We need a brushless AC servo motor to sell with our own 220 V drives. The buyers are machine builders, and later their service people, who want a replacement that bolts straight on. Ratings are 1.5 kW, 7.16 Nm continuous at 2000 rpm, 21.48 Nm peak and 3000 rpm top speed. The drive gives 8.3 A continuous and 24.9 A peak. The shaft takes 490 N sideways at the middle of its usable length and 98 N endways, and the bearings should last 20,000 hours. No brake in this version.

Mounting is the usual 130 mm square: 110 h7 pilot 6 mm high, four 9 mm holes on a 145 mm circle for M8 screws put in from behind, and a 22 h6 shaft standing 55 mm out, 47 mm of it usable, with an 8 x 7 key. Customers keep their cables, so the connectors are MIL-DTL-5015 shell 20, insert 20-18 for power and 20-29 for feedback. The drive reads 17-bit serial feedback at 5 V. Stay within 185 mm behind the mounting face, 135 mm from the shaft axis to the top of the tallest connector, and 8.5 kg. It runs in 40 C workshops without forced cooling, rated on a 400 x 400 x 20 mm aluminium plate. The body should meet IP65. The shaft exit is excused, but must take a standard oil seal as an option. Service wants to change the position sensor without disturbing the bearings.

We'll sell about 20,000 a year, mid-priced: cost matters, but a motor that comes back costs us more. We have a general motor shop with machining, grinding, presses, winding, moulding and painting, and regular suppliers for forgings, all sorts of castings, extrusions, sintered parts, rubber, electronics, magnets and bearings.

## Design

**What the ratings ask of each part**

The drive sets the current, so the winding must give at least 7.16/8.3 = 0.86 Nm/A. At 3000 rpm its voltage must stay below what a 220 V supply can push against. The side load acts 31.5 mm ahead of the mounting face. The mounting pattern and the connectors are fixed, so the free choices lie between a 130 mm square and 185 mm of length.

**Getting the torque from 8.3 A**

I choose ten magnet poles inside twelve teeth, with one coil on each tooth. Eight poles in twelve teeth is the obvious alternative. Its winding factor is 0.866 against 0.933, and each pole carries a quarter more flux, so the ring behind the teeth would have to be a quarter deeper. A distributed winding would need long end turns, which cost length and copper.

The magnets are NdFeB arcs 3 mm thick on a 63 mm core. A 0.25 mm glass band holds them, leaving 0.75 mm to the 71 mm stator bore. I estimate 0.9 mWb of useful flux a pole over a 60 mm stack. Each tooth has 56 turns, and two coils in series make 112. At 2000 rpm the frequency is 167 Hz, so a phase gives 4.44 x 167 x 112 x 0.933 x 0.0009 = 70 V. The torque is then 3 x 70 x 8.3 / 209 = 8.3 Nm. At 3000 rpm the line voltage without load is 70 x 1.5 x 1.73 = 182 V, below the supply.

Two parallel branches put 4.15 A in each 0.85 mm wire, or 7.3 A/mm2. A phase has 0.30 ohm, so the copper loses 3 x 8.3² x 0.30 = 62 W cold.

The 8.3 Nm is for cold magnets. NdFeB loses about 0.12% of its flux per degree, so at 100 C 8.3 x (1 - 80 x 0.0012) = 7.5 Nm is left. With 50 turns it would be 6.7 Nm, which is too little. In 0.9 mm wire, 56 turns would make the coils 12% thicker and leave only 0.4 mm of the 1 mm between them and the circuit board. In 0.85 mm wire they take no more room than 50 turns of 0.9 mm, since 56 x 0.85² = 50 x 0.9² = 40.5 mm2. The thinner wire costs 6 W of the copper loss.

**Steel that sees 250 Hz**

Top speed turns the flux at 250 Hz. Plain low-carbon sheet has about a third of the resistivity of silicon steel, so its eddy loss would be about three times as high. I use M400-50A, 0.5 mm thick and coated, 120 sheets to a core. Sheet of 0.35 mm would lose less, but is dearer and needs 171.

The stator sheet is a closed ring, wound by a needle through 3 mm slot mouths. Loose teeth are easier to wind, but leave twelve joints in the ring and in its roundness. Polyester liners and two moulded end rings insulate the coils. A ring-shaped circuit board on 24 pins joins them in star.

**A body between the mounting bolts**

The M8 screws go in from behind, so the body must leave its corners free. Its section is four panels 88 mm wide on a 129 mm tube. A 13 mm socket head clears the panels by 0.8 mm, without a washer.

The housing is extruded 6063-T6, sawn to 93 mm. A die-cast one would need draft, and 1 degree over 93 mm costs 1.6 mm of wall a side. Extrusion also gives the cooling grooves for nothing: 24 of them, 5 mm deep, add about two fifths to the outline's length.

The M8 screws occupy the diagonals, so the M6 screws that hold the end shields sit 10.5 degrees off them. The front heads lie 0.3 mm below the mounting face. Spigots and dowels take the shear.

**Holding a steel core in hot aluminium**

The stator is 0.2 mm larger than its 122 mm bore and drops into the housing at 180 C. Aluminium grows 11.4 millionths per degree more than steel, so the grip is gone only at 20 + 0.2/(122 x 0.0000114) = 164 C, or at 120 C with the widest bore and the smallest stack. I expect the housing to stay below 100 C. The same fit carries the heat out. A pin clocks the stack, a shoulder stops it in front, and a second pin stands 0.5 mm behind it.

**Bearings and shaft**

A 22 mm shaft steps to a 28 mm collar for the optional oil seal, and so to a sealed 6206 in front. The rear bearing is a 6204, 97 mm behind it. The side load puts 490 x (43.5 + 97)/97 = 710 N on the front one. With 98 N of thrust and 130 N of spring preload, its equivalent load is 0.56 x 710 + 2.1 x 228 = 880 N. With a rating of 19.5 kN it lasts (19,500/880)³ million turns, about 60,000 hours at 3000 rpm, so the grease may set the life.

The front bearing locates the shaft, held by a circlip and a dished steel retainer. The rear one slides in its pocket. If both were fixed, a 60 degree rise would force 97 x 0.0000114 x 60 = 0.07 mm into them. A wave washer presses it with 130 N, more than the 98 N of thrust.

The shaft is C45. Counting only the 18 mm circle left under the keyway, peak torque gives 19 MPa of shear and the side load 13 MPa of bending. Together that is 35 MPa, about a tenth of yield. Tripled for the notches it is 105 MPa, below the 200 MPa or so that C45 bears in endless reversals.

**A position sensor that comes off alone**

The bought 17-bit encoder sits on a 1:10 taper behind the rear bearing, drawn up by one M4 screw. A rigid bracket would load its small bearings whenever the shaft grows with heat or tilts, so a 0.4 mm stainless spring mount holds its body against turning and gives along the shaft. Across the shaft it stays stiff, so the taper must run true. I estimate that the body rings near 2100 Hz, still to be tested.

**Connectors and water**

The power connector's solder cups reach 12 mm behind its flange. Set straight on the panel they would run into the stator, so a cast box lifts it by 31.5 mm and gives the leads room to bend. The feedback connector sits on the encoder cover, with a loop of slack so that the cover can be lifted and the plug pulled.

O-rings of 1.5 mm cord in glands 1.15 mm deep seal the shields, squeezed by 23%. Flat gaskets seal the box and connectors. Small bare metal lands stop their squeeze at a fifth and earth the shells.

**Processes at 20,000 a year**

The front shield has a solid flange 11.5 mm thick, which high-pressure die casting would fill with pores. It is gravity die cast in A356. The rear shield, cover and box have thin, even walls and are die cast in A380 with at least 1 degree of draft. Both core sheets come from progressive dies. The shaft is turned and ground.

**Order of assembly and service**

The stator is stacked, welded, insulated, wound, connected and varnished before it goes into the hot housing. The phase leads are soldered to the board from the open rear. The rotor is built up with its front bearing and shield. The retainer's screws stand on a 94 mm circle, so a driver with an 18 mm nose passes the 69.5 mm rotor. Rotor and shield then enter the stator together, and the rear shield and encoder follow.

To change the encoder, service takes off four cover screws, the plug, the hub screw and three mount screws. An M5 screw in the hub's own thread then jacks it off the taper. The bearings stay closed. The new unit must be zeroed to the magnets.

**Check against the brief**

- Mounting, shaft, key, connectors and 17-bit feedback at 5 V: met. Pilot 109.98 x 6 mm, 9 mm holes on 145 mm, shaft 21.99 x 55 mm with 47 mm usable, key 8 x 7, inserts 20-18 and 20-29; no brake.
- Length behind the face: 167.5 mm of 185, met.
- Axis to connector top: 118.5 mm of 135, met.
- Mass: estimated at 7.5 kg of 8.5, to be weighed.
- Continuous torque: not shown. 7.5 Nm with the magnets at 100 C is only 5% in hand, on an estimated flux and without iron and bearing drag. These and the heat at 40 C have to be worked out. To be tested hot on the plate.
- Peak torque: three times the current gives 3 x 7.5 = 22.5 Nm hot, if the iron doesn't saturate. The ring is only 5.2 mm deep behind the slots, so this must be calculated first. To be tested.
- 3000 rpm: not shown; the voltage under load, with the winding's inductance, is still to be worked out, and torque at that speed is to be tested.
- Shaft loads: met by calculation for the shaft and bearings; the shields are to be tested.
- Bearing life: met for fatigue, 60,000 hours against 20,000; the grease's life is to be calculated and tested at running heat.
- IP65 of the body: to be tested. The oil seal's seat is there, 45 mm across and 5 mm deep.
- Encoder change without touching the bearings: met.
- Cost: not costed; to be priced before release.

Weak spots: only 1.4 mm of metal stands between each M6 thread and the nearest groove. The front shield thins to about 2 mm between its ribs, where the pilot meets the flange. Both need a stress calculation before release. The shrink fit puts about 70,000 x 0.2/122 = 115 MPa of hoop stress in the housing, and more under the grooves, where the wall is 3 mm. 6063-T6 can yield from about 170 MPa, so the stress there must be found for the tightest fit, and the grooves made shallower if it yields; this also needs a strength test. The motor has no temperature sensor, so the drive must work out the heat from the current. The rotor sheet would fit in the disc punched from the stator's bore, but I keep two simpler dies and accept the scrap.

design.py (build123d, millimetres) builds the pieces and their assembly, and ends with product, the parts list, where each made piece names the folder of its shop programs. Its other words: bodies: what moves as one, the first standing still; joins: how the copies of a body hold; joints: a tree, each at 0 in the pose drawn; flexible: thin and springy; cables: drawn only; order: each copy with the way it comes from, and how far; show: about six seconds of the product at work; stands: false if it is held, hung or bolted down; mounted: what a wall, door or bench holds; in_place: wound, tied or threaded where it sits; carries: the load of its use; yearly: how many are made in a year; spec: the ratings, loads, sizes and flows of such a product; drives: what moves each axis; tools: tool points with their payload. Part 1 of 2:

FILE: design.py
"""Pieces are built about the shaft's axis as Z. Z = 0 is the mounting face, +Z runs to the encoder, +X to the receptacles."""

from functools import cache
from math import cos, pi, radians, sin, tan

from build123d import *


# Flange: 130 mm servo frame, pilot 110 h7, four M8 bolts on a 145 circle
FRAME, FLANGE_T, FLANGE_CORNER_R = 130, 11.5, 10
PILOT_D, PILOT_H = 109.98, 6
BOLT_CIRCLE, BOLT_HOLE_D = 145, 9

# Stations along the axis
HOUSING_FRONT, HOUSING_REAR, LUG_REAR, SHIELD_REAR, COVER_END = 18.5, 111.5, 118, 121.5, 167.5
HOUSING_L = HOUSING_REAR - HOUSING_FRONT

# Section of the body: four panels on a tube; the tie screws carry tension only, spigots and dowels take the shear
PANEL_W, PANEL_CORNER_R, TUBE_D = 88, 5, 129
GROOVE_W, GROOVE_DEPTH, GROOVE_FIRST, GROOVE_PITCH, GROOVES = 4, 5, 23.4, 5.7, 3
GROOVE_FLOOR_R, GROOVE_EDGE_R = 1.2, 0.6
TIE_CIRCLE, TIE_ANGLE, TIE_HOLE_D, TIE_SINK_D, TIE_SINK_DEPTH = 138, 34.5, 6.6, 11, 6.3
LUG_X, LUG_Y, LUG_R, LUG_EDGE_R = 50, 30, 6, 1  # the lowered corner under each rear screw
EDGE_R, RIM_EDGE_R = 2, 1.5

# Die castings; the front shield is cast by gravity and has more stock
DRAFT, CORE_DRAFT, STOCK, ROOT_R, RIB_T = 1, 3, 0.5, 1, 3
FRONT_STOCK, FRONT_ROOT_R, BAY_R, LEAD_IN = 1.1, 1.6, 3, 0.5
RELIEF_CIRCLE, RELIEF_WALL, RELIEF_FROM, RELIEF_R, RELIEF_DEPTH = 118, 2.8, 9, 1.3, 4  # pockets in the back of the rear shield

# Face inside the pilot, from the rim inward: diameter of each step and the level inside it
FACE_STEPS = [(100, -4), (86, -2.5), (66, -4), (56, -5.5)]
FACE_STEP_R, FACE_HOLE_CIRCLE, FACE_HOLE_D, FACE_HOLE_MOUTH_D = 0.6, 77, 3.3, 4.5
FACE_HOLE_DEPTH = 4
SEAL_SEAT_D, SEAL_SEAT_FLOOR, FRONT_HOLE_D = 45, -0.5, 31  # seat for the optional oil seal 28 x 45 x 5

# Spigots of the shields with their O-rings
FRONT_BORE_D, REAR_BORE_D, SPIGOT_PLAY, SPIGOT_L, SPIGOT_WALL = 120, 122, 0.08, 5, 3.5
CORD, GLAND_W, GLAND_DEPTH, GLAND_FROM = 1.5, 2.15, 1.15, 1.2
DOWEL_D, DOWEL_L, DOWEL_PROUD = 3, 10, 4
DOWEL_HOUSING_D, DOWEL_DEPTH, DOWEL_HOLE_D, DOWEL_HOLE_DEPTH = 2.98, 7, 3.1, 4.5

# Bearings 6206 and 6204 (bore, outside, width, inner ring's shoulder) and their seats
FRONT_BEARING, FRONT_BEARING_Z = (30, 62, 16, 39.6), 4
REAR_BEARING, REAR_BEARING_Z = (20, 47, 14, 28.6), 102
BALL_SHARE = 0.3  # a ball's diameter over the outside less the bore
FRONT_BEARING_END = FRONT_BEARING_Z + FRONT_BEARING[2]
FRONT_HUB_D, FRONT_HUB_END, FRONT_WEB_Z = 71, 18, 2
FRONT_RELIEF_D, FRONT_RELIEF_Z, FRONT_RIBS = 55, 1.5, 6
REAR_HUB_D, REAR_HUB_END, REAR_WEB_Z, REAR_HOLE_D, REAR_SLIDE_PLAY = 54, 101, 118, 15, 0.02
WAVE_OD, WAVE_ID, WAVE_T, WAVE_FREE, WAVE_FITTED, WAVE_PRESS, WAVES = 46.5, 39, 0.6, 3.2, 1.5, 0.2, 3  # 130 N fitted, against 98 N of rated thrust
REAR_POCKET_FLOOR = REAR_BEARING_Z + REAR_BEARING[2] + WAVE_FITTED
CIRCLIP_GROOVE_D, CIRCLIP_GROOVE_W, CIRCLIP_T, CIRCLIP_OD = 28.6, 1.6, 1.5, 35.6  # DIN 471 - 30

# Retainer of the front bearing
RETAINER_OD, RETAINER_ID, RETAINER_T, RETAINER_DISH = 106, 54, 2, 5
RETAINER_FLAT_D = 61.2  # round this flat its cone centres on the outer ring's corner
RETAINER_CIRCLE, RETAINER_RIB_W = 94, 9  # a driver with a nose of 18 passes the rotor to these screws
RETAINER_PEG_CIRCLE, RETAINER_PEG_D, RETAINER_PEG_H, RETAINER_PEG_DEPTH = 81, 3, 1, 2
RETAINER_NIP = 0.3  # its flange stands so far off the ribs before it is tightened, so it clamps the narrowest ring too
RETAINER_FLANGE_Z = FRONT_BEARING_END - RETAINER_DISH
RETAINER_SEAT_Z, RETAINER_SEAT_D, HUB_CHAMFER = RETAINER_FLANGE_Z - RETAINER_NIP, (70, 110), 3

# Screw holes by thread: pitch, tap drill and clearance
PITCH = {3: 0.5, 4: 0.7, 6: 1}
TAP_DRILL = {3: 2.5, 4: 3.3, 6: 5}
CLEARANCE = {3: 3.4, 4: 4.5}
DRILL_POINT = 140
# Blind threads: size, tapped depth, drilled depth
TIE_THREAD, COVER_THREAD, MOUNT_THREAD, SHAFT_THREAD = (6, 20, 23), (4, 7.5, 9), (3, 6.5, 7.5), (4, 8.5, 11)
RETAINER_THREAD = (4, 9.5, 11)

# Shaft: 22 h6 with a DIN 6885 key 8 x 7
SHAFT_D, SHAFT_TIP, SHAFT_USABLE, SHAFT_CHAMFER, COLLAR_D = 21.99, -55, 47, 1, 28
KEY_W, KEY_H, KEY_L, KEY_FROM_TIP, KEYWAY_DEPTH, KEY_GRIP = 8, 7, 36, 3, 4, 0.02
JOURNAL_START, JOURNAL_GRIP, SHOULDER_D, REAR_SHOULDER_D, NECK_D = 0.3, 0.01, 38, 25, 14
CORE_SEAT_D, CORE_GRIP, SHOULDER_R, CENTRE_D = 34, 0.05, 0.4, 4
TAPER_D, TAPER_START, TAPER_END, TAPER = 9.25, 124, 135, 1 / 10  # the encoder's 1:10 taper

# Laminated cores
STACK_FRONT, STACK_L, SHEET_T = 31, 60, 0.5
STACK_REAR, SHEETS = STACK_FRONT + STACK_L, round(STACK_L / SHEET_T)
TEETH, STATOR_BORE = 12, 71
STATOR_GRIP = 0.2  # shrunk in at 180 C; the housing outgrows it at 164 C, and at 120 C with the widest bore and the smallest stack
KEY_PIN_Y, KEY_PIN_Z, KEY_PIN_L, KEY_NOTCH_PLAY = -15, 84, 8, 0.3  # a dowel under the lead box clocks the stator as it slides in
KEY_PIN_TIP = FRAME / 2 - KEY_PIN_L
STOP_PIN_Z = STACK_REAR + SHEET_T + DOWEL_D / 2  # a second one stands behind the stack, with room for one sheet more
TOOTH_W, TOOTH_FOOT, TOOTH_TOP, SLOT_MOUTH, SHOE_TIP, SLOT_R = 12, 38, 54, 3, 1.3, 0.5
PEG_X, PEG_HOLE_D, WELD_GROOVES, WELD_GROOVE_D = 56, 3, 4, 2.5
TOOTH_ANGLE = 360 / TEETH
POLES, CORE_D, MAGNET_T, MAGNET_ARC, BAND_T = 10, 63, 3, 31, 0.25
NIB_W, NIB_H, CORE_HOLES, CORE_HOLE_D, CORE_HOLE_CIRCLE = 2.5, 1, 5, 5, 46
CORE_WAY_W, CORE_WAY_FLOOR, CORE_TAB_PLAY = 6, 15, 0.2  # a tab on each sheet keys the pack to the shaft
LOCK_D, LOCK_H, LOCK_GRIP = 3, 0.3, 0.02  # half-sheared pegs between the holes lock each sheet to the next
BALANCE_D, BALANCE_T, BALANCE_GRIP = 68, 4, 0.08
BALANCE_RECESS_D, BALANCE_RECESS = 52, 0.5  # clears the pegs of the last sheet
BALANCE_BORE = CORE_SEAT_D + CORE_GRIP - BALANCE_GRIP

# Winding: 56 turns of 0.85 mm wire on each tooth
LINER_T, LINER_R, LINER_LIP, LINER_PLAY = 0.25, 0.5, 2.5, 0.3
LINER_OUT = 2.5  # the liners stand so far out of the core at each end: the creepage from wire to iron
WIRE_D, COIL_FOOT, COIL_TOP, COIL_THIN, COIL_THICK = 0.85, 38.7, 53.2, 2.4, 5.2
INSULATOR_T, INSULATOR_OD, WINDOW_PLAY, SADDLE_R = 1.5, 116, 0.1, 1
LEDGE_H = LINER_OUT + LINER_PLAY
SADDLE_H = LEDGE_H + SADDLE_R
SADDLE_POCKET, SADDLE_POCKET_X = (14, 8, 2), 45.5
INNER_WALL_W, INNER_WALL_H, OUTER_WALL_X, OUTER_WALL_W, OUTER_WALL_H = 16, 7.8, 53.3, 20, 10
PEGS, PEG_GRIP, PEG_H, POST_D, POST_H, LEAD_NOTCH_W = 4, 0.08, 2.5, 3.6, 6.8, 2
PIN_X, PIN_Y, PIN_D, PIN_L, PIN_PLAY = 56, 7, 1.2, 10, 0.1
PIN_FOOT, PIN_CHAMFER = 3, 0.2
BOARD_OD, BOARD_ID, BOARD_T, PIN_HOLE_D = 118, 75, 1.6, 1.6
TERMINAL_X, TERMINAL_PITCH, TERMINAL_HOLE_D = 46.5, 6.5, 1.9
BOARD_Z = STACK_REAR + OUTER_WALL_H

# Encoder cover
COVER_D, COVER_WALL, COVER_EDGE_R = 64, 2.5, 0.5
COVER_RIBS, COVER_RIB_W, COVER_RIB_H, COVER_RIB_ROOT_R = 24, 1.7, 2, 1
SKIRT_D, SKIRT_H, COVER_PILOT_D, COVER_PILOT_H, COVER_PILOT_WALL, COVER_PLAY = 96, 7, 86, 3, 3, 0.06
EAR_CIRCLE, EAR_ANGLES, EAR_W, EAR_T = 105, (50, 135, 225, 315), 10, 4  # uneven, so it fits one way only
EAR_BOSS_D, EAR_BOSS_END, CORE_PIN_D = 7.5, 110, 3.6
PAD_X, PAD_W, PAD_WALL, PAD_Z, PAD_THREAD_DEPTH = 42, 40, 5, 148.3, 8  # seat of the feedback receptacle

# Encoder and its spring mount
MOUNT_Z, MOUNT_T, MOUNT_OD, MOUNT_ID = 126, 0.4, 39, 20
MOUNT_CIRCLE, MOUNT_BOSS_D, MOUNT_FIRST = 52, 7, 60
ARM_CIRCLE, ARM_W, ARM_ARC, ARM_ROOT_R = 45, 2.5, 60, 0.6  # 2700 Nm/rad: the encoder's body rings at 2100 Hz
ENCODER_D, ENCODER_Z, ENCODER_TOP, ENCODER_CIRCLE, ENCODER_THREAD_L = 44, MOUNT_Z + MOUNT_T, 140, 32, 6
HUB_D, HUB_START, DISC_D, DISC_Z = 14, 125, 36, 136.5
SOCKET_X, PLUG_SIZE, PLUG_WAYS, PLUG_PITCH = -14, (3.4, 11, 7), 5, 2

# Receptacles: MIL-DTL-5015 (MS3102), shell 20
SHELL_FLANGE, SHELL_FLANGE_T, SHELL_HOLES, SHELL_CORNER_R = 38.1, 3, 29.4, 4
SHELL_THREAD_D, SHELL_FRONT, SHELL_BORE, SHELL_REAR_D, SHELL_REAR, CUP_L = 31.75, 19, 26.5, 28, 8, 4
CONTACT_D, PHASE_CONTACTS = {12: 2.4, 16: 1.6}, "FIB"  # pins by contact size; the contacts of U, V and W
CUTOUT_D, GASKET_T = 29.5, 1
SHELL_LAND_D, SHELL_LAND_H, SHELL_LAND_PLAY = 5.2, 0.8, 0.2  # each flange is screwed down on four bare lands, at 0.8 Nm
BOX_Z, BOX_W, BOX_H, BOX_WALL, BOX_CORNER_R, BOX_BOSS_D = 90, 40, 29.5, 2.5, 5, 7
BOX_GASKET_T, BOX_LAND_H, BOX_LAND_D = 1.5, 1.2, 5.4
LEAD_SLOT_Z, LEAD_SLOT_L, LEAD_SLOT_W, LEAD_D, SIGNAL_D = 103, 14, 7, 2.4, 1
GROMMET_WALL, GROMMET_L = 0.8, 4.5
EARTH_Y, EARTH_Z, LUG_T, LUG_L = -13, 96, 0.8, 11
EARTH_LOOP_AT, EARTH_LOOP_R = (7, -3), 9  # slack of the earth lead, on the floor of the lead box
LOOP_R, LOOP_Z = 20, 161  # slack of the encoder harness
LABEL_L, LABEL_W, LABEL_T, LABEL_Z = 40, 32, 0.2, 45

# Washers: bore, outside, thickness
SPRING_WASHER = (6.4, 10, 0.7)  # ribbed conical washer S6, pressed flat
LOCK_WASHER = (4.3, 8, 0.5)  # DIN 6798 A 4.3
SEAL_WASHER = (3.6, 7.5, 1)  # bonded seal M3

BASE = (Align.CENTER, Align.CENTER, Align.MIN)
TOP = (Align.CENTER, Align.CENTER, Align.MAX)


def polar(radius, angle):
    return radius * cos(radians(angle)), radius * sin(radians(angle))


def turned_by(point, angle):
    spot = Vector(*point).rotate(Axis.Z, angle)
    return spot.X, spot.Y


def off_axis(point):
    return Vector(point.X, point.Y).length


def lean(height, angle=DRAFT):
    """How far a drafted wall moves over that height."""
    return height * tan(radians(angle))


TIE_SPOTS = [polar(TIE_CIRCLE / 2, TIE_ANGLE + 90 * k) for k in range(4)]
DOWEL_SPOT = polar(TIE_CIRCLE / 2, -TIE_ANGLE)
BOLT_SPOTS = [polar(BOLT_CIRCLE / 2, 45 + 90 * k) for k in range(4)]
FACE_HOLE_SPOTS, RETAINER_SPOTS, RETAINER_PEG_SPOTS = ([polar(d / 2, 120 * k) for k in range(3)] for d in (FACE_HOLE_CIRCLE, RETAINER_CIRCLE, RETAINER_PEG_CIRCLE))
EAR_SPOTS = [polar(EAR_CIRCLE / 2, angle) for angle in EAR_ANGLES]
MOUNT_SPOTS = [polar(MOUNT_CIRCLE / 2, MOUNT_FIRST + 120 * k) for k in range(3)]
ENCODER_SPOTS = [polar(ENCODER_CIRCLE / 2, 120 * k) for k in range(3)]
SHELL_SPOTS = [(a * SHELL_HOLES / 2, b * SHELL_HOLES / 2) for a, b in ((1, 1), (-1, 1), (-1, -1), (1, -1))]
CORE_HOLE_SPOTS = [polar(CORE_HOLE_CIRCLE / 2, 360 / CORE_HOLES * k) for k in range(CORE_HOLES)]
LOCK_SPOTS = [turned_by(spot, 180 / CORE_HOLES) for spot in CORE_HOLE_SPOTS]
TOOTH_ANGLES = [TOOTH_ANGLE * (k + 0.5) for k in range(TEETH)]
PIN_SPOTS = [turned_by((PIN_X, side * PIN_Y), angle) for angle in TOOTH_ANGLES for side in (-1, 1)]  # end, then start of each coil
TERMINAL_SPOTS = [(TERMINAL_X, k * TERMINAL_PITCH) for k in (-1, 0, 1)]  # U, V, W
# The contacts of inserts 20-18 and 20-29 are spaced evenly on circles
POWER_CONTACTS = dict(zip("ABCDEFGH", (polar(8, 45 - 45 * k) for k in range(8))), I=(0, 0))
FEEDBACK_CONTACTS = dict(zip("ABCDEFGHJKLMNPRST", [*(polar(9.5, 90 - 360 / 11 * k) for k in range(11)), *(polar(4.8, 90 - 72 * k) for k in range(5)), (0, 0)]))

# Seats on the +X side; their own X runs along the motor's Y, their Y along the shaft
BOX_SEAT = Plane((FRAME / 2, 0, BOX_Z), x_dir=(0, 1, 0), z_dir=(1, 0, 0))
PAD_SEAT = Plane((PAD_X, 0, PAD_Z), x_dir=(0, 1, 0), z_dir=(1, 0, 0))
EARTH_SPOT, KEY_PIN_SPOTS = (EARTH_Y, EARTH_Z - BOX_Z), [(KEY_PIN_Y, KEY_PIN_Z - BOX_Z), (-KEY_PIN_Y, STOP_PIN_Z - BOX_Z)]


def section(points, rounds=None):
    """Half a section of a round piece from (radius, z) points; rounds gives corners, by their number, a radius."""
    with BuildSketch(Plane.XZ) as sketch:
        Polygon(*points, align=None)
        for number, radius in (rounds or {}).items():
            fillet(sketch.vertices().sort_by_distance(points[number])[0], radius)
    return sketch.sketch


def ring_section(inner_d, outer_d, z0, z1):
    return section([(inner_d / 2, z0), (outer_d / 2, z0), (outer_d / 2, z1), (inner_d / 2, z1)])


def drilled(d, depth, tapped_d=None, tapped_depth=0):
    """A blind hole from z = 0 down with the drill's point, and its thread at the major diameter."""
    mouth = [(tapped_d / 2, 0), (tapped_d / 2, -tapped_depth), (d / 2, -tapped_depth)] if tapped_d else [(d / 2, 0)]
    with BuildPart(mode=Mode.PRIVATE) as hole:
        revolve(section([(0, 0), *mouth, (d / 2, -depth), (0, -depth - d / 2 / tan(radians(DRILL_POINT / 2)))]), Axis.Z)
    return hole.part


def tapped(size, tapped_depth, drilled_depth):
    return drilled(TAP_DRILL[size], drilled_depth, size, tapped_depth)


def facing(z, spots, way=1):
    """Places on a face at z that looks toward +Z (way 1) or -Z (way -1)."""
    return [Location((x, y, z), (0 if way > 0 else 180, 0, 0)) for x, y in spots]


def down(z):
    """The plane at z seen from -Z, for what is extruded that way."""
    return Plane((0, 0, z), x_dir=(1, 0, 0), z_dir=(0, 0, -1))


def cores(sketch, depth, angle, root_r):
    """The die's steel in each face of the sketch: drafted, and rounded where it forms the floor."""
    solids = []
    for face in sketch.faces():
        plane = Plane(face)
        with BuildPart(mode=Mode.PRIVATE) as core:
            extrude(face, depth)
            draft(core.faces().sort_by(Axis.Z)[1:-1], plane, angle)
            fillet(core.faces().sort_by(Axis(plane.origin, plane.z_dir))[-1].edges(), root_r)
        solids.append(core.part)
    return solids


def body_outline(z):
    """Four panels on a tube: the recessed corners leave room for the mounting bolts."""
    with BuildSketch(Plane.XY.offset(z)) as sketch:
        RectangleRounded(FRAME, PANEL_W, PANEL_CORNER_R)
        RectangleRounded(PANEL_W, FRAME, PANEL_CORNER_R)
        Circle(TUBE_D / 2)
        fillet(sketch.vertices().filter_by(lambda v: abs(Vector(v).length - TUBE_D / 2) < 0.01), ROOT_R)
    return sketch.sketch


def spigot_path(bore_d, face_z, way):
    """The turned outline of a spigot, from its end to the joint face; way is the side that it points to."""
    r, end = (bore_d - SPIGOT_PLAY) / 2, face_z + way * SPIGOT_L
    return [(r - LEAD_IN, end), (r, end - way * LEAD_IN), (r, face_z)]


def gland(bore_d, face_z, way):
    """Root diameter and both flanks of the O-ring groove on a spigot."""
    return bore_d - 2 * GLAND_DEPTH, *sorted((face_z + way * GLAND_FROM, face_z + way * (GLAND_FROM + GLAND_W)))


FRONT_SPIGOT, REAR_SPIGOT = (FRONT_BORE_D, HOUSING_FRONT, 1), (REAR_BORE_D, HOUSING_REAR, -1)
CLEAR_R = FRAME * 0.7  # beyond the corners of every piece


# ---------------------------------------------------------------- frame

@cache
def front_shield_casting():
    parting, joint = -FRONT_STOCK, HOUSING_FRONT + FRONT_STOCK
    spigot_end, hub_end = joint + SPIGOT_L, FRONT_HUB_END + FRONT_STOCK
    wall_r, seat_r = FRONT_BORE_D / 2 - SPIGOT_WALL, FRONT_BEARING[1] / 2 - FRONT_STOCK
    with BuildPart() as casting:
        # flange and neck
        with BuildSketch(Plane.XY.offset(parting)):
            RectangleRounded(FRAME, FRAME, FLANGE_CORNER_R)
        extrude(amount=FLANGE_T - parting, taper=DRAFT)
        fillet(casting.edges().group_by(Axis.Z)[-1], EDGE_R)
        extrude(body_outline(parting), joint - parting, taper=DRAFT)
        # pilot with its stepped face; the middle is cast full and feeds the hub
        face, level, pilot_r = [], -PILOT_H, PILOT_D / 2 + FRONT_STOCK
        for d, inside in FACE_STEPS:
            slope = lean(abs(inside - level), 10) / 2
            face += [(d / 2 + slope, level), (d / 2 - slope, inside)]
            level = inside
        revolve(section([(pilot_r + lean(PILOT_H, CORE_DRAFT), parting), (pilot_r, -PILOT_H), *face, (0, level), (0, parting)],
                        dict.fromkeys(range(2, 2 + len(face)), FACE_STEP_R)), Axis.Z)
        # spigot
        revolve(section([(0, joint), (FRONT_BORE_D / 2 + FRONT_STOCK + lean(SPIGOT_L, CORE_DRAFT), joint),
                         (FRONT_BORE_D / 2 + FRONT_STOCK, spigot_end), (0, spigot_end)]), Axis.Z)
        # hollow round the bearing hub, with ribs; three wide ones take the retainer's screws
        with BuildSketch(down(spigot_end), mode=Mode.PRIVATE) as bays:
            Circle(wall_r)
            Circle(FRONT_HUB_D / 2, mode=Mode.SUBTRACT)
            with PolarLocations(wall_r / 2, FRONT_RIBS):
                Rectangle(wall_r + 1, RIB_T, mode=Mode.SUBTRACT)
            with PolarLocations(wall_r / 2, len(RETAINER_SPOTS)):
                Rectangle(wall_r + 1, RETAINER_RIB_W, mode=Mode.SUBTRACT)
            fillet(bays.vertices(), BAY_R)
        add(cores(bays.sketch, spigot_end - FRONT_WEB_Z, 2, FRONT_ROOT_R), mode=Mode.SUBTRACT)
        rib_end, hub_r = RETAINER_SEAT_Z + FRONT_STOCK, FRONT_HUB_D / 2
        revolve(section([(0, spigot_end), (wall_r, spigot_end), (wall_r - lean(spigot_end - rib_end, 2), rib_end),
                         (hub_r + 1.5, rib_end), (hub_r - 0.5, hub_end), (seat_r, hub_end),
                         (seat_r - lean(FRONT_BEARING[2], 2), FRONT_BEARING_Z + FRONT_STOCK), (FRONT_RELIEF_D / 2, FRONT_BEARING_Z + FRONT_STOCK),
                         (FRONT_RELIEF_D / 2 - 0.5, FRONT_RELIEF_Z), (0, FRONT_RELIEF_Z)], {6: FRONT_ROOT_R, 8: FRONT_ROOT_R}), Axis.Z, mode=Mode.SUBTRACT)
    return casting.part


# Turned outlines of the front shield, each from the tool's first point to its last
PILOT_PATH = [(PILOT_D / 2 - LEAD_IN, -PILOT_H), (PILOT_D / 2, LEAD_IN - PILOT_H), (PILOT_D / 2, 0)]
SEAL_SEAT_PATH = [(SEAL_SEAT_D / 2 + LEAD_IN, FACE_STEPS[-1][1]), (SEAL_SEAT_D / 2, FACE_STEPS[-1][1] + LEAD_IN), (SEAL_SEAT_D / 2, SEAL_SEAT_FLOOR)]
FRONT_POCKET_PATH = [(FRONT_BEARING[1] / 2 + LEAD_IN, FRONT_HUB_END), (FRONT_BEARING[1] / 2, FRONT_HUB_END - LEAD_IN), (FRONT_BEARING[1] / 2, FRONT_BEARING_Z)]
HUB_EDGE = (RETAINER_SEAT_D[0] / 2, FRONT_HUB_END - HUB_CHAMFER)  # foot of the hub's chamfer, under the retainer's cone


@cache
def make_front_shield():
    spigot = spigot_path(*FRONT_SPIGOT)
    end, wall_r = spigot[0][1], FRONT_BORE_D / 2 - SPIGOT_WALL
    root_d, *flanks = gland(*FRONT_SPIGOT)
    with BuildPart() as shield:
        add(front_shield_casting())
        # mounting face, pilot and seal seat
        revolve(section([*PILOT_PATH, (CLEAR_R, 0), (CLEAR_R, -PILOT_H)]), Axis.Z, mode=Mode.SUBTRACT)
        revolve(section([*SEAL_SEAT_PATH, (0, SEAL_SEAT_FLOOR), (0, FACE_STEPS[-1][1])]), Axis.Z, mode=Mode.SUBTRACT)
        Cylinder(FRONT_HOLE_D / 2, 2 * PILOT_H, mode=Mode.SUBTRACT)
        # joint face, spigot, O-ring groove and bearing pocket
        revolve(section([(0, end), *spigot, (CLEAR_R, HOUSING_FRONT), (CLEAR_R, end + 2), (0, end + 2)]), Axis.Z, mode=Mode.SUBTRACT)
        revolve(ring_section(root_d, FRONT_BORE_D, *flanks), Axis.Z, mode=Mode.SUBTRACT)
        revolve(section([(0, end), (wall_r - 2, end), (wall_r - 2, FRONT_HUB_END), *FRONT_POCKET_PATH, (0, FRONT_BEARING_Z)]), Axis.Z, mode=Mode.SUBTRACT)
        # seat of the retainer's flange on the ribs
        inner_r, outer_r = (d / 2 for d in RETAINER_SEAT_D)
        revolve(section([(inner_r - HUB_CHAMFER, FRONT_HUB_END), HUB_EDGE, (inner_r, RETAINER_SEAT_Z), (outer_r, RETAINER_SEAT_Z), (outer_r, FRONT_HUB_END)]),
                Axis.Z, mode=Mode.SUBTRACT)
        # mounting holes and sunk tie screws
        with Locations(*facing(0, BOLT_SPOTS, -1)):
            Hole(BOLT_HOLE_D / 2, FLANGE_T)
        with Locations(*facing(0, TIE_SPOTS, -1)):
            CounterBoreHole(TIE_HOLE_D / 2, TIE_SINK_D / 2, TIE_SINK_DEPTH, HOUSING_FRONT)
        # three open holes in the face take the pins of the assembly fixture; they are blind, so nothing leaks through
        with Locations(*facing(FACE_STEPS[1][1], FACE_HOLE_SPOTS, -1)):
            add(drilled(FACE_HOLE_D, FACE_HOLE_DEPTH), mode=Mode.SUBTRACT)
            Cone(0, FACE_HOLE_MOUTH_D / 2, FACE_HOLE_MOUTH_D / 2, align=TOP, mode=Mode.SUBTRACT)
        # the retainer's screws and pegs, and the dowel
        with Locations(*facing(RETAINER_SEAT_Z, RETAINER_SPOTS)):
            add(tapped(*RETAINER_THREAD), mode=Mode.SUBTRACT)
        with Locations(*facing(RETAINER_SEAT_Z, RETAINER_PEG_SPOTS)):
            add(drilled(TAP_DRILL[4], RETAINER_PEG_DEPTH), mode=Mode.SUBTRACT)
        with Locations(*facing(HOUSING_FRONT, [DOWEL_SPOT])):
            add(drilled(DOWEL_HOLE_D, DOWEL_HOLE_DEPTH), mode=Mode.SUBTRACT)
    return shield.part


def housing_profile():
    """The extruded outline with its cooling grooves."""
    with BuildSketch() as sketch:
        add(body_outline(0))
        with PolarLocations(FRAME / 2, 4):
            with Locations(*[(0, side * (GROOVE_FIRST + k * GROOVE_PITCH)) for side in (-1, 1) for k in range(GROOVES)]):
                RectangleRounded(2 * GROOVE_DEPTH, GROOVE_W, GROOVE_FLOOR_R, mode=Mode.SUBTRACT)
        on_panel = sketch.vertices().filter_by(lambda v: max(abs(v.X), abs(v.Y)) > FRAME / 2 - 0.01)
        fillet(on_panel.filter_by(lambda v: min(abs(v.X), abs(v.Y)) < PANEL_W / 2 - PANEL_CORNER_R - 0.01), GROOVE_EDGE_R)
    return sketch.sketch


# The bore from the rear: seat of the rear shield and the stator, the stator's shoulder, seat of the front shield
HOUSING_BORE_PATH = [(REAR_BORE_D / 2 + LEAD_IN, HOUSING_REAR), (REAR_BORE_D / 2, HOUSING_REAR - 1), (REAR_BORE_D / 2, STACK_FRONT),
                     (FRONT_BORE_D / 2, STACK_FRONT), (FRONT_BORE_D / 2, HOUSING_FRONT + 1), (FRONT_BORE_D / 2 + LEAD_IN, HOUSING_FRONT)]


@cache
def make_housing():
    through = 2 * (FRAME - REAR_BORE_D)
    with BuildPart() as housing:
        with BuildSketch(Plane.XY.offset(HOUSING_FRONT)):
            add(housing_profile())
        extrude(amount=HOUSING_L)
        revolve(section([*HOUSING_BORE_PATH, (0, HOUSING_FRONT), (0, HOUSING_REAR)]), Axis.Z, mode=Mode.SUBTRACT)
        # tie screws and a dowel in each end
        for z, way in ((HOUSING_FRONT, -1), (HOUSING_REAR, 1)):
            with Locations(*facing(z, TIE_SPOTS, way)):
                add(tapped(*TIE_THREAD), mode=Mode.SUBTRACT)
            with Locations(*facing(z, [DOWEL_SPOT], way)):
                add(drilled(DOWEL_HOUSING_D, DOWEL_DEPTH), mode=Mode.SUBTRACT)
        # slot for the phase leads, threads for the lead box and the earth screw, holes for the stator's two pins
        with BuildSketch(BOX_SEAT):
            with Locations((0, LEAD_SLOT_Z - BOX_Z)):
                SlotOverall(LEAD_SLOT_L, LEAD_SLOT_W)
            with Locations(*SHELL_SPOTS):
                Circle(3 / 2)
            with Locations(EARTH_SPOT):
                Circle(4 / 2)
            with Locations(*KEY_PIN_SPOTS):
                Circle(DOWEL_HOUSING_D / 2)
        extrude(amount=-through, mode=Mode.SUBTRACT)
    return housing.part


def rear_reliefs():
    """Two pockets behind each panel keep the rim's walls even"""
    with BuildSketch(down(SHIELD_REAR)) as sketch:
        with PolarLocations(0, 4):
            for y0, y1 in ((RELIEF_FROM, PANEL_W / 2 - RELIEF_WALL), (RELIEF_WALL - LUG_Y, -RELIEF_FROM)):
                with Locations((FRAME / 4, y0)):
                    Rectangle(FRAME / 4 - RELIEF_WALL, y1 - y0, align=Align.MIN)
        Circle(RELIEF_CIRCLE / 2, mode=Mode.SUBTRACT)
        fillet(sketch.vertices(), RELIEF_R)
    return sketch.sketch


@cache
def rear_shield_casting():
    parting = HOUSING_REAR - STOCK
    spigot_end, hub_end, land = parting - SPIGOT_L, REAR_HUB_END - STOCK, SHIELD_REAR + STOCK
    wall_r, seat_r = REAR_BORE_D / 2 - SPIGOT_WALL, REAR_BEARING[1] / 2 - STOCK / 2
    land_r, pilot_r, hub_r = (EAR_CIRCLE + EAR_W) / 2, COVER_PILOT_D / 2, REAR_HUB_D / 2
    with BuildPart() as casting:
        # rim, lowered under each screw head
        extrude(body_outline(parting), SHIELD_REAR - parting, taper=DRAFT)
        with BuildSketch(Plane.XY.offset(LUG_REAR)):
            with PolarLocations(0, 4):
                with Locations((LUG_X, LUG_Y)):
                    RectangleRounded(FRAME / 4, FRAME / 4, LUG_R, align=Align.MIN)
        extrude(amount=SHIELD_REAR - LUG_REAR, taper=-CORE_DRAFT, mode=Mode.SUBTRACT)
        fillet(casting.edges().group_by(Axis.Z)[-1], RIM_EDGE_R)
        lug_edges = casting.faces().filter_by_position(Axis.Z, LUG_REAR - 0.01, LUG_REAR + 0.01).filter_by(Plane.XY).edges()
        fillet(lug_edges.filter_by(lambda e: min(abs(e.center().X), abs(e.center().Y)) > PANEL_W / 2 - PANEL_CORNER_R), LUG_EDGE_R)
        add(cores(rear_reliefs(), RELIEF_DEPTH, 2 * CORE_DRAFT, 0.6), mode=Mode.SUBTRACT)
        # land and pilot for the cover, bosses for the spring mount
        revolve(section([(land_r + STOCK, SHIELD_REAR), (land_r, land), (pilot_r + 1.5 * STOCK, land), (pilot_r + STOCK, SHIELD_REAR + COVER_PILOT_H),
                         (pilot_r - COVER_PILOT_WALL, SHIELD_REAR + COVER_PILOT_H), (pilot_r - COVER_PILOT_WALL - STOCK, SHIELD_REAR)]), Axis.Z)
        with Locations(*facing(SHIELD_REAR, MOUNT_SPOTS)):
            Cone(MOUNT_BOSS_D / 2 + STOCK, MOUNT_BOSS_D / 2, MOUNT_Z + STOCK - SHIELD_REAR, align=BASE)
        # spigot and bearing hub
        revolve(section([(0, parting), (REAR_BORE_D / 2 + STOCK + lean(SPIGOT_L, CORE_DRAFT), parting), (REAR_BORE_D / 2 + STOCK, spigot_end),
                         (wall_r, spigot_end), (wall_r - lean(EAR_BOSS_END - spigot_end, CORE_DRAFT), EAR_BOSS_END),
                         (hub_r + lean(EAR_BOSS_END - hub_end, CORE_DRAFT), EAR_BOSS_END), (hub_r, hub_end), (0, hub_end)]), Axis.Z)
        revolve(section([(0, hub_end), (seat_r, hub_end), (seat_r - lean(REAR_POCKET_FLOOR - hub_end, 2.3), REAR_POCKET_FLOOR - STOCK),
                         (0, REAR_POCKET_FLOOR - STOCK)], {2: ROOT_R}), Axis.Z, mode=Mode.SUBTRACT)
        # four bays between ribs, each rib ending in the cored boss of a cover screw
        with BuildSketch(Plane.XY.offset(EAR_BOSS_END), mode=Mode.PRIVATE) as bays:
            Circle(wall_r - STOCK / 2)
            Circle(hub_r + 2 * STOCK, mode=Mode.SUBTRACT)
            with Locations(*[Rot(Z=angle) * Pos(EAR_CIRCLE / 2) for angle in EAR_ANGLES]):
                Rectangle(EAR_CIRCLE / 2, RIB_T, align=(Align.MAX, Align.CENTER), mode=Mode.SUBTRACT)
                Circle(EAR_BOSS_D / 2, mode=Mode.SUBTRACT)
                Rectangle(EAR_BOSS_D, EAR_BOSS_D, align=(Align.MIN, Align.CENTER), mode=Mode.SUBTRACT)
            fillet(bays.vertices().filter_by(lambda v: not 0 < Vector(v.X, v.Y).length - EAR_CIRCLE / 2 < 1), EDGE_R + 0.5)
        add(cores(bays.sketch, REAR_WEB_Z - EAR_BOSS_END, CORE_DRAFT, ROOT_R), mode=Mode.SUBTRACT)
        with Locations(*facing(land, EAR_SPOTS)):
            Cone(CORE_PIN_D / 2 - lean(COVER_THREAD[2], CORE_DRAFT), CORE_PIN_D / 2, COVER_THREAD[2], align=TOP, mode=Mode.SUBTRACT)
    return casting.part


REAR_POCKET_R = (REAR_BEARING[1] + REAR_SLIDE_PLAY) / 2
REAR_POCKET_PATH = [(REAR_POCKET_R + LEAD_IN, REAR_HUB_END), (REAR_POCKET_R, REAR_HUB_END + LEAD_IN), (REAR_POCKET_R, REAR_POCKET_FLOOR)]
COVER_PILOT_R = (COVER_PILOT_D - COVER_PLAY) / 2
COVER_PILOT_PATH = [(COVER_PILOT_R - LEAD_IN, SHIELD_REAR + COVER_PILOT_H), (COVER_PILOT_R, SHIELD_REAR + COVER_PILOT_H - LEAD_IN), (COVER_PILOT_R, SHIELD_REAR)]


@cache
def make_rear_shield():
    spigot = spigot_path(*REAR_SPIGOT)
    end, inside_r = spigot[0][1], REAR_BORE_D / 2 - 2 * SPIGOT_WALL
    root_d, *flanks = gland(*REAR_SPIGOT)
    with BuildPart() as shield:
        add(rear_shield_casting())
        # joint face, spigot, O-ring groove and bearing pocket
        revolve(section([(inside_r, end), *spigot, (CLEAR_R, HOUSING_REAR), (CLEAR_R, end - 1), (inside_r, end - 1)]), Axis.Z, mode=Mode.SUBTRACT)
        revolve(ring_section(root_d, REAR_BORE_D, *flanks), Axis.Z, mode=Mode.SUBTRACT)
        revolve(section([(0, REAR_HUB_END - 1), (inside_r, REAR_HUB_END - 1), (inside_r, REAR_HUB_END), *REAR_POCKET_PATH,
                         (REAR_HOLE_D / 2, REAR_POCKET_FLOOR), (REAR_HOLE_D / 2, SHIELD_REAR), (0, SHIELD_REAR)]), Axis.Z, mode=Mode.SUBTRACT)
        # seats of the cover and the spring mount
        revolve(section([*COVER_PILOT_PATH, (CLEAR_R, SHIELD_REAR), (CLEAR_R, SHIELD_REAR + COVER_PILOT_H)]), Axis.Z, mode=Mode.SUBTRACT)
        split(bisect_by=Plane.XY.offset(MOUNT_Z), keep=Keep.BOTTOM)
        with Locations(*facing(LUG_REAR, TIE_SPOTS)):
            Hole(TIE_HOLE_D / 2, LUG_REAR - HOUSING_REAR)
        with Locations(*facing(SHIELD_REAR, EAR_SPOTS)):
            add(tapped(*COVER_THREAD), mode=Mode.SUBTRACT)
        with Locations(*facing(MOUNT_Z, MOUNT_SPOTS)):
            add(tapped(*MOUNT_THREAD), mode=Mode.SUBTRACT)
        with Locations(*facing(HOUSING_REAR, [DOWEL_SPOT], -1)):
            add(drilled(DOWEL_HOLE_D, DOWEL_HOLE_DEPTH), mode=Mode.SUBTRACT)
    return shield.part


@cache
def shell_lands():
    """Four lands stand through a receptacle's gasket: they stop its squeeze at a fifth, take the screws' load and earth the shell"""
    with BuildPart(mode=Mode.PRIVATE) as lands:
        with Locations(*SHELL_SPOTS):
            Cone(SHELL_LAND_D / 2 + lean(SHELL_LAND_H, CORE_DRAFT), SHELL_LAND_D / 2, SHELL_LAND_H, align=BASE)
    return lands.part


@cache
def encoder_cover_casting():
    parting, deck = SHIELD_REAR - STOCK, SHIELD_REAR + SKIRT_H
    height, ceiling = COVER_END - deck, deck - COVER_WALL
    foot_r, room_h = COVER_D / 2 + lean(height), COVER_END - COVER_WALL - ceiling
    pad_x, skirt_r = PAD_X + lean(height), SKIRT_D / 2 - lean(SKIRT_H, CORE_DRAFT)
    with BuildPart() as casting:
        # skirt with four ears
        revolve(section([(0, parting), (SKIRT_D / 2, parting), (skirt_r, deck - lean(skirt_r - PAD_X, CORE_DRAFT)), (PAD_X, deck), (0, deck)], {2: EDGE_R}), Axis.Z)
        with BuildSketch(Plane.XY.offset(parting)):
            with Locations(*[Rot(Z=angle) * Pos(EAR_CIRCLE / 2 - EAR_W / 2) for angle in EAR_ANGLES]):
                SlotCenterToCenter(EAR_W, EAR_W)
        extrude(amount=EAR_T + STOCK, taper=CORE_DRAFT)
        # cup and its ribs, blended at their roots; the receptacle's pad takes the place of five
        revolve(section([(0, deck), (foot_r, deck), (COVER_D / 2, COVER_END), (0, COVER_END)]), Axis.Z)
        rib_w = COVER_RIB_W + 2 * lean(height)
        with BuildSketch(Plane.XY.offset(deck)):
            with PolarLocations(foot_r + COVER_RIB_H - rib_w, COVER_RIBS - 5, 3 * 360 / COVER_RIBS, (COVER_RIBS - 5) * 360 / COVER_RIBS):
                SlotOverall(2 * rib_w, rib_w)
        extrude(amount=height, taper=DRAFT)
        upright = casting.edges().filter_by_position(Axis.Z, deck + 1, COVER_END - 1)
        fillet(upright.filter_by(lambda e: off_axis(e.center()) < foot_r and e.center().X < COVER_D / 2), COVER_RIB_ROOT_R)
        fillet(casting.edges().group_by(Axis.Z)[-1], COVER_EDGE_R)
        # a slide forms the pad's face with its lands
        with BuildSketch(Plane.XY.offset(deck - 1)):
            with Locations((pad_x / 2, 0)):
                RectangleRounded(pad_x, PAD_W + 2 * lean(height), EDGE_R)
        pad = extrude(amount=height + 1, taper=DRAFT, mode=Mode.PRIVATE)
        add(split(pad, PAD_SEAT, Keep.BOTTOM, mode=Mode.PRIVATE))
        with Locations(PAD_SEAT):
            add(shell_lands())
        # room for the encoder and the receptacle's solder cups
        pilot_r, room_r = (COVER_PILOT_D - STOCK) / 2, foot_r - COVER_WALL + 0.3
        revolve(section([(0, parting), (pilot_r, parting), (pilot_r - STOCK, ceiling), (room_r, ceiling),
                         (room_r - lean(room_h, 1.5), ceiling + room_h), (0, ceiling + room_h)], {2: 0.6, 3: ROOT_R, 4: EDGE_R}), Axis.Z, mode=Mode.SUBTRACT)
        with BuildSketch(Plane.XY.offset(ceiling - 1)):
            with Locations(((PAD_X - PAD_WALL + 1) / 2, 0)):
                RectangleRounded(PAD_X - PAD_WALL + 1, PAD_W - 2 * COVER_WALL + 2, EDGE_R + 1)
        extrude(amount=room_h + 1, taper=1.5, mode=Mode.SUBTRACT)
    return casting.part


# From the joint face in: the O-ring's gland and the bore that takes the rear shield's pilot
COVER_BORE_PATH = [(COVER_PILOT_D / 2 + GLAND_W, SHIELD_REAR), (COVER_PILOT_D / 2 + GLAND_W, SHIELD_REAR + GLAND_DEPTH),
                   (COVER_PILOT_D / 2 + 0.3, SHIELD_REAR + GLAND_DEPTH), (COVER_PILOT_D / 2, SHIELD_REAR + GLAND_DEPTH + 0.3),
                   (COVER_PILOT_D / 2, SHIELD_REAR + COVER_PILOT_H + 0.5)]


@cache
def make_encoder_cover():
    with BuildPart() as cover:
        add(encoder_cover_casting())
        split(bisect_by=Plane.XY.offset(SHIELD_REAR), keep=Keep.TOP)
        revolve(section([*COVER_BORE_PATH, (0, COVER_BORE_PATH[-1][1]), (0, SHIELD_REAR)]), Axis.Z, mode=Mode.SUBTRACT)
        with Locations(*facing(SHIELD_REAR + EAR_T, EAR_SPOTS)):
            Hole(CLEARANCE[4] / 2, EAR_T)
        # seat of the feedback receptacle
        with BuildSketch(PAD_SEAT.offset(SHELL_LAND_H)):
            Circle(CUTOUT_D / 2)
            with Locations(*SHELL_SPOTS):
                Circle(3 / 2)
        extrude(amount=-PAD_THREAD_DEPTH - SHELL_LAND_H, mode=Mode.SUBTRACT)
    return cover.part


def box_room():
    """The inside of the lead box, between its four screw bosses."""
    with BuildSketch() as sketch:
        Rectangle(BOX_W - 2 * BOX_WALL, BOX_W - 2 * BOX_WALL)
        with PolarLocations(0, 4):
            with Locations(((SHELL_HOLES - BOX_BOSS_D) / 2,) * 2):
                RectangleRounded(BOX_W / 2, BOX_W / 2, BOX_BOSS_D / 2, align=Align.MIN, mode=Mode.SUBTRACT)
        fillet(sketch.vertices().filter_by(lambda v: max(abs(v.X), abs(v.Y)) > BOX_W / 2 - BOX_WALL - 0.01), EDGE_R)
    return sketch.sketch


@cache
def lead_box_casting():
    with BuildPart() as casting:
        with BuildSketch():
            RectangleRounded(BOX_W, BOX_W, BOX_CORNER_R)
        extrude(amount=BOX_H, taper=DRAFT)
        extrude(box_room(), BOX_H - BOX_WALL, taper=2, mode=Mode.SUBTRACT)
        fillet(casting.edges().group_by(Axis.Z)[-2], 0.8)
        with Locations((0, 0, BOX_H - BOX_WALL)):
            Cone(CUTOUT_D / 2, CUTOUT_D / 2 + lean(BOX_WALL, 6), BOX_WALL, align=BASE, mode=Mode.SUBTRACT)
        # four bare lands stand on the housing: they earth the box, locate the gasket and stop its squeeze at a fifth
        with Locations(*SHELL_SPOTS):
            Cone(BOX_LAND_D / 2 - lean(BOX_LAND_H, CORE_DRAFT), BOX_LAND_D / 2, BOX_LAND_H, align=TOP)
        with Locations((0, 0, BOX_H)):
            add(shell_lands())
    return casting.part


@cache
def make_lead_box():
    # raises the power receptacle clear of the stator
    with BuildPart() as box:
        add(lead_box_casting())
        with Locations(*facing(BOX_H + SHELL_LAND_H, SHELL_SPOTS)):
            Hole(CLEARANCE[3] / 2, SHELL_LAND_H + BOX_H + BOX_LAND_H)
    return box.part


@cache
def make_box_gasket():
    with BuildPart() as gasket:
        with BuildSketch():
            RectangleRounded(BOX_W, BOX_W, BOX_CORNER_R)
            offset(amount=-BOX_WALL, mode=Mode.SUBTRACT)
        extrude(amount=BOX_GASKET_T)
    return gasket.part


@cache
def make_receptacle_gasket():
    with BuildPart() as gasket:
        with BuildSketch():
            RectangleRounded(SHELL_FLANGE, SHELL_FLANGE, SHELL_CORNER_R)
            Circle(CUTOUT_D / 2, mode=Mode.SUBTRACT)
            with Locations(*SHELL_SPOTS):
                Circle((SHELL_LAND_D + SHELL_LAND_PLAY) / 2, mode=Mode.SUBTRACT)
        extrude(amount=GASKET_T)
    return gasket.part


@cache
def make_rating_label():
    with BuildPart() as label:
        with BuildSketch():
            RectangleRounded(LABEL_W, LABEL_L, EDGE_R)
        extrude(amount=LABEL_T)
    return label.part


@cache
def make_bearing_retainer():
    # z = 0 is the underside of its flange; drawn free, before its screws pull it down by the nip
    flat_r = RETAINER_FLAT_D / 2
    underside = [(RETAINER_ID / 2, RETAINER_DISH), (flat_r, RETAINER_DISH), (flat_r + RETAINER_DISH, 0), (RETAINER_OD / 2, 0)]
    with BuildPart() as retainer:
        revolve(section([*underside, *[(r, z + RETAINER_T) for r, z in reversed(underside)]]), Axis.Z)
        with Locations(*facing(RETAINER_T, RETAINER_SPOTS)):
            Hole(CLEARANCE[4] / 2, RETAINER_T)
        # half-sheared pegs clock it in the shield
        with Locations(*facing(RETAINER_T, RETAINER_PEG_SPOTS)):
            Cylinder(RETAINER_PEG_D / 2, RETAINER_T + RETAINER_PEG_H, align=TOP)
            Cylinder(RETAINER_PEG_D / 2, RETAINER_PEG_H, align=TOP, mode=Mode.SUBTRACT)
    return retainer.part


@cache
def make_spring_mount():
    # three short arms are stiff against the encoder's turning, and give along the shaft
    with BuildSketch() as arm:
        SlotArc(Edge.make_circle(ARM_CIRCLE / 2, start_angle=-ARM_ARC, end_angle=0), ARM_W)
        # its eye on the shield's boss and its root on the plate
        with Locations((MOUNT_CIRCLE / 2, 0)):
            Circle(MOUNT_BOSS_D / 2)
            Rectangle(MOUNT_BOSS_D, MOUNT_BOSS_D, align=(Align.MAX, Align.CENTER))
        Circle((ARM_CIRCLE - ARM_W) / 2, mode=Mode.SUBTRACT)
        with Locations(Rot(Z=-ARM_ARC) * Pos(ARM_CIRCLE / 2)):
            Rectangle(2 * ARM_W, ARM_W, align=(Align.MAX, Align.CENTER))
    with BuildPart() as mount:
        with BuildSketch() as blank:
            Circle(MOUNT_OD / 2)
            with PolarLocations(0, 3, MOUNT_FIRST):
                add(arm.sketch)
            edges = blank.wire().order_edges()
            corners = [b @ 0 for a, b in zip([edges[-1], *edges], edges) if (a % 1 - b % 0).length > 0.01]
            fillet([blank.vertices().sort_by_distance(corner)[0] for corner in corners], ARM_ROOT_R)
            Circle(MOUNT_ID / 2, mode=Mode.SUBTRACT)
            with Locations(*MOUNT_SPOTS, *ENCODER_SPOTS):
                Circle(CLEARANCE[3] / 2, mode=Mode.SUBTRACT)
        extrude(amount=MOUNT_T)
    return mount.part

# ---------------------------------------------------------------- stator

def slot_corners(inset=0):
    """One side of a slot that lies along +X, inset from the iron: under the shoe, the tooth's foot and top, the slot's apex."""
    half = TOOTH_ANGLE / 2
    flank = -TOOTH_W / 2 - inset
    return [(STATOR_BORE / 2 + SHOE_TIP + inset, SLOT_MOUTH / 2), turned_by((TOOTH_FOOT + inset, flank), half),
            turned_by((TOOTH_TOP - inset, flank), half), ((TOOTH_TOP - inset) / cos(radians(half)), 0)]


def both_sides(points):
    return [*points, *[(x, -y) for x, y in reversed(points[:-1])]]


SLOT_OUTLINE = both_sides([(STATOR_BORE / 2 - 1, SLOT_MOUTH / 2), *slot_corners()])
STATOR_D = REAR_BORE_D + STATOR_GRIP  # shrink fit in the housing


def stator_slot():
    with BuildSketch() as slot:
        Polygon(*SLOT_OUTLINE, align=None)
        fillet(slot.vertices().filter_by(lambda v: v.X > TOOTH_FOOT and abs(v.Y) > 1), SLOT_R)
    return slot.sketch


@cache
def make_stator_lamination():
    # twelve teeth in one ring, wound by a needle through the slot mouths
    slot = stator_slot()
    with BuildPart() as lamination:
        with BuildSketch():
            Circle(STATOR_D / 2)
            Circle(STATOR_BORE / 2, mode=Mode.SUBTRACT)
            with PolarLocations(0, TEETH):
                add(slot, mode=Mode.SUBTRACT)
            with PolarLocations(PEG_X, TEETH, TOOTH_ANGLES[0]):
                Circle(PEG_HOLE_D / 2, mode=Mode.SUBTRACT)
            with PolarLocations(STATOR_D / 2, WELD_GROOVES, TOOTH_ANGLES[1]):
                Circle(WELD_GROOVE_D / 2, mode=Mode.SUBTRACT)
            # notch that runs along the key pin, behind a tooth, where the yoke is deepest
            with Locations((KEY_PIN_TIP - KEY_NOTCH_PLAY, KEY_PIN_Y)):
                RectangleRounded(KEY_PIN_L, DOWEL_D + KEY_NOTCH_PLAY, 0.3, align=(Align.MIN, Align.CENTER), mode=Mode.SUBTRACT)
        extrude(amount=SHEET_T)
    return lamination.part


def liner_path():
    """Corners of the liner's middle line, from one lip round the slot to the other."""
    shoe, foot, top, apex = (Vector(*p) for p in slot_corners(LINER_T / 2))
    lip = foot + (shoe - foot).normalized() * LINER_LIP
    return both_sides([(p.X, p.Y) for p in (lip, foot, top, apex)])


@cache
def make_slot_liner():
    with BuildPart() as liner:
        with BuildSketch():
            with BuildLine():
                FilletPolyline(*liner_path(), radius=LINER_R + LINER_T / 2)
            trace(line_width=LINER_T)
        extrude(amount=STACK_L + 2 * LINER_OUT)
    return liner.part


SADDLE_W = TOOTH_W + 2 * LINER_T
LEAD_Z = POST_H + WIRE_D / 2 + 0.1  # the coil's ends pass over the posts to their pins


INNER_WALL_X = STATOR_BORE / 2 + 0.8


def coil_former():
    """What stands on the insulator over one tooth, along +X. It overhangs the liners' ends and keeps them in"""
    ledge = Plane.XY.offset(LEDGE_H)
    with BuildPart() as former:
        # saddle under the coil, flush with the liners
        with BuildSketch(Plane.YZ.offset(INNER_WALL_X + 0.5)):
            RectangleRounded(SADDLE_W, 2 * SADDLE_H, SADDLE_R)
        extrude(amount=OUTER_WALL_X - INNER_WALL_X)
        split(bisect_by=ledge)
        # walls that keep the coil in
        with BuildSketch(ledge):
            with Locations((INNER_WALL_X, 0)):
                Rectangle(COIL_FOOT - INNER_WALL_X - 0.6, INNER_WALL_W, align=(Align.MIN, Align.CENTER))
        extrude(amount=INNER_WALL_H - LEDGE_H, taper=DRAFT)
        with BuildSketch(ledge):
            with Locations((OUTER_WALL_X, 0)):
                Rectangle(INSULATOR_T, OUTER_WALL_W, align=(Align.MIN, Align.CENTER))
        extrude(amount=OUTER_WALL_H - LEDGE_H, taper=DRAFT)
        # a notch and a post for each end of the coil
        posts = [(PIN_X, side * PIN_Y) for side in (-1, 1)]
        with Locations(*facing(LEDGE_H, posts)):
            Cone(POST_D / 2 + lean(POST_H - LEDGE_H), POST_D / 2, POST_H - LEDGE_H, align=BASE)
        with BuildSketch(Plane.XY.offset(POST_H)):
            with Locations(*posts):
                Rectangle(2 * POST_D, LEAD_NOTCH_W)
        extrude(amount=OUTER_WALL_H, taper=-2, mode=Mode.SUBTRACT)
        with Locations(*facing(POST_H, posts)):
            Cylinder((PIN_D + PIN_PLAY) / 2, POST_H - PIN_FOOT, align=TOP, mode=Mode.SUBTRACT)
    return former.part


@cache
def make_end_insulator():
    # one ring for each end of the core; z = 0 lies on the end sheet
    former, teeth = coil_former(), PolarLocations(0, TEETH, TOOTH_ANGLES[0]).locations
    with BuildPart() as insulator:
        # plate with the outline of yoke and teeth; the liners' ends lap its edges, past a lead-in
        with BuildSketch():
            Circle(INSULATOR_OD / 2)
            RegularPolygon(TOOTH_TOP + WINDOW_PLAY, TEETH, major_radius=False, mode=Mode.SUBTRACT)
            with PolarLocations(INNER_WALL_X, TEETH, TOOTH_ANGLES[0]):
                Rectangle(PEG_X - INNER_WALL_X, TOOTH_W - 2 * WINDOW_PLAY, align=(Align.MIN, Align.CENTER))
        extrude(amount=LEDGE_H)
        chamfer(insulator.faces().sort_by(Axis.Z)[0].inner_wires()[0].edges(), 0.3)
        with Locations(*teeth):
            add(former)
        # pockets keep the saddles' walls even
        with BuildSketch():
            with PolarLocations(SADDLE_POCKET_X, TEETH, TOOTH_ANGLES[0]):
                RectangleRounded(*SADDLE_POCKET[:2], SADDLE_R)
        extrude(amount=SADDLE_POCKET[2], taper=CORE_DRAFT, mode=Mode.SUBTRACT)
        # pegs, tight in the core, clock the ring and hold it for winding
        with PolarLocations(PEG_X, PEGS, TOOTH_ANGLES[0]):
            Cylinder((PEG_HOLE_D + PEG_GRIP) / 2, PEG_H, align=TOP)
        chamfer(insulator.edges().group_by(Axis.Z)[0], 0.3)
    return insulator.part


@cache
def make_coil():
    # wound on a tooth along +X; z = 0 is the middle of the stack
    window = (SADDLE_W, STACK_L + 2 * SADDLE_H)
    with BuildPart() as coil:
        for x, build in ((COIL_FOOT, COIL_THIN), (COIL_TOP, COIL_THICK)):
            with BuildSketch(Plane.YZ.offset(x)):
                RectangleRounded(window[0] + 2 * build, window[1] + 2 * build, SADDLE_R + build)
        loft(ruled=True)
        with BuildSketch(Plane.YZ.offset(COIL_FOOT)):
            RectangleRounded(*window, SADDLE_R)
        extrude(amount=COIL_TOP - COIL_FOOT, mode=Mode.SUBTRACT)
        # start and end of the wire, led to their pins
        with BuildSketch(Plane.YZ.offset(COIL_TOP - 2)):
            with Locations(*[(side * PIN_Y, STACK_L / 2 + LEAD_Z) for side in (-1, 1)]):
                Circle(WIRE_D / 2)
        extrude(amount=PIN_X - PIN_D / 2 - COIL_TOP + 2)
    return coil.part


@cache
def make_coil_pin():
    with BuildPart() as pin:
        Cylinder(PIN_D / 2, PIN_L, align=BASE)
        chamfer(pin.edges().filter_by(GeomType.CIRCLE), PIN_CHAMFER)
    return pin.part


@cache
def make_connection_board():
    with BuildPart() as board:
        with BuildSketch():
            Circle(BOARD_OD / 2)
            Circle(BOARD_ID / 2, mode=Mode.SUBTRACT)
            with Locations(*PIN_SPOTS):
                Circle(PIN_HOLE_D / 2, mode=Mode.SUBTRACT)
            with Locations(*TERMINAL_SPOTS):
                Circle(TERMINAL_HOLE_D / 2, mode=Mode.SUBTRACT)
        extrude(amount=BOARD_T)
    return board.part


# ---------------------------------------------------------------- rotor

def taper_d(z):
    return TAPER_D - (z - TAPER_START) * TAPER


# Steps of the shaft from the tip: diameter, where it ends, chamfer at its free edge
SEAT_START, SEAT_END = STACK_FRONT - BALANCE_T + BALANCE_RECESS, STACK_REAR + BALANCE_T + 1
FRONT_STEPS = [(SHAFT_D, SHAFT_TIP + SHAFT_USABLE, SHAFT_CHAMFER), (COLLAR_D, JOURNAL_START, LEAD_IN),
               (FRONT_BEARING[0] + JOURNAL_GRIP, FRONT_BEARING_END, LEAD_IN), (SHOULDER_D, SEAT_START, LEAD_IN)]
# and from the encoder's taper forward
REAR_STEPS = [(NECK_D, REAR_BEARING_Z + REAR_BEARING[2] + LEAD_IN, LEAD_IN), (REAR_BEARING[0] + JOURNAL_GRIP, REAR_BEARING_Z, LEAD_IN),
              (REAR_SHOULDER_D, SEAT_END, LEAD_IN), (CORE_SEAT_D + CORE_GRIP, SEAT_START, SHAFT_CHAMFER)]


def stepped(steps, z, way):
    """The outline over a row of steps that starts at z and runs toward way."""
    points = []
    for d, end, edge in steps:
        points += [(d / 2 - edge, z), (d / 2, z + way * edge), (d / 2, end)]
        z = end
    return points


SHAFT_FRONT_PATH = stepped(FRONT_STEPS, SHAFT_TIP, 1)
SHAFT_REAR_PATH = [(taper_d(TAPER_END) / 2 - 0.3, TAPER_END), (taper_d(TAPER_END - 0.3) / 2, TAPER_END - 0.3), (TAPER_D / 2, TAPER_START),
                   *stepped(REAR_STEPS, TAPER_START, -1)]
KEYWAY_FLOOR = round(SHAFT_D) / 2 - KEYWAY_DEPTH
KEY_SEAT = Plane((KEYWAY_FLOOR, 0, SHAFT_TIP + KEY_FROM_TIP + KEY_L / 2), x_dir=(0, 0, 1), z_dir=(1, 0, 0))
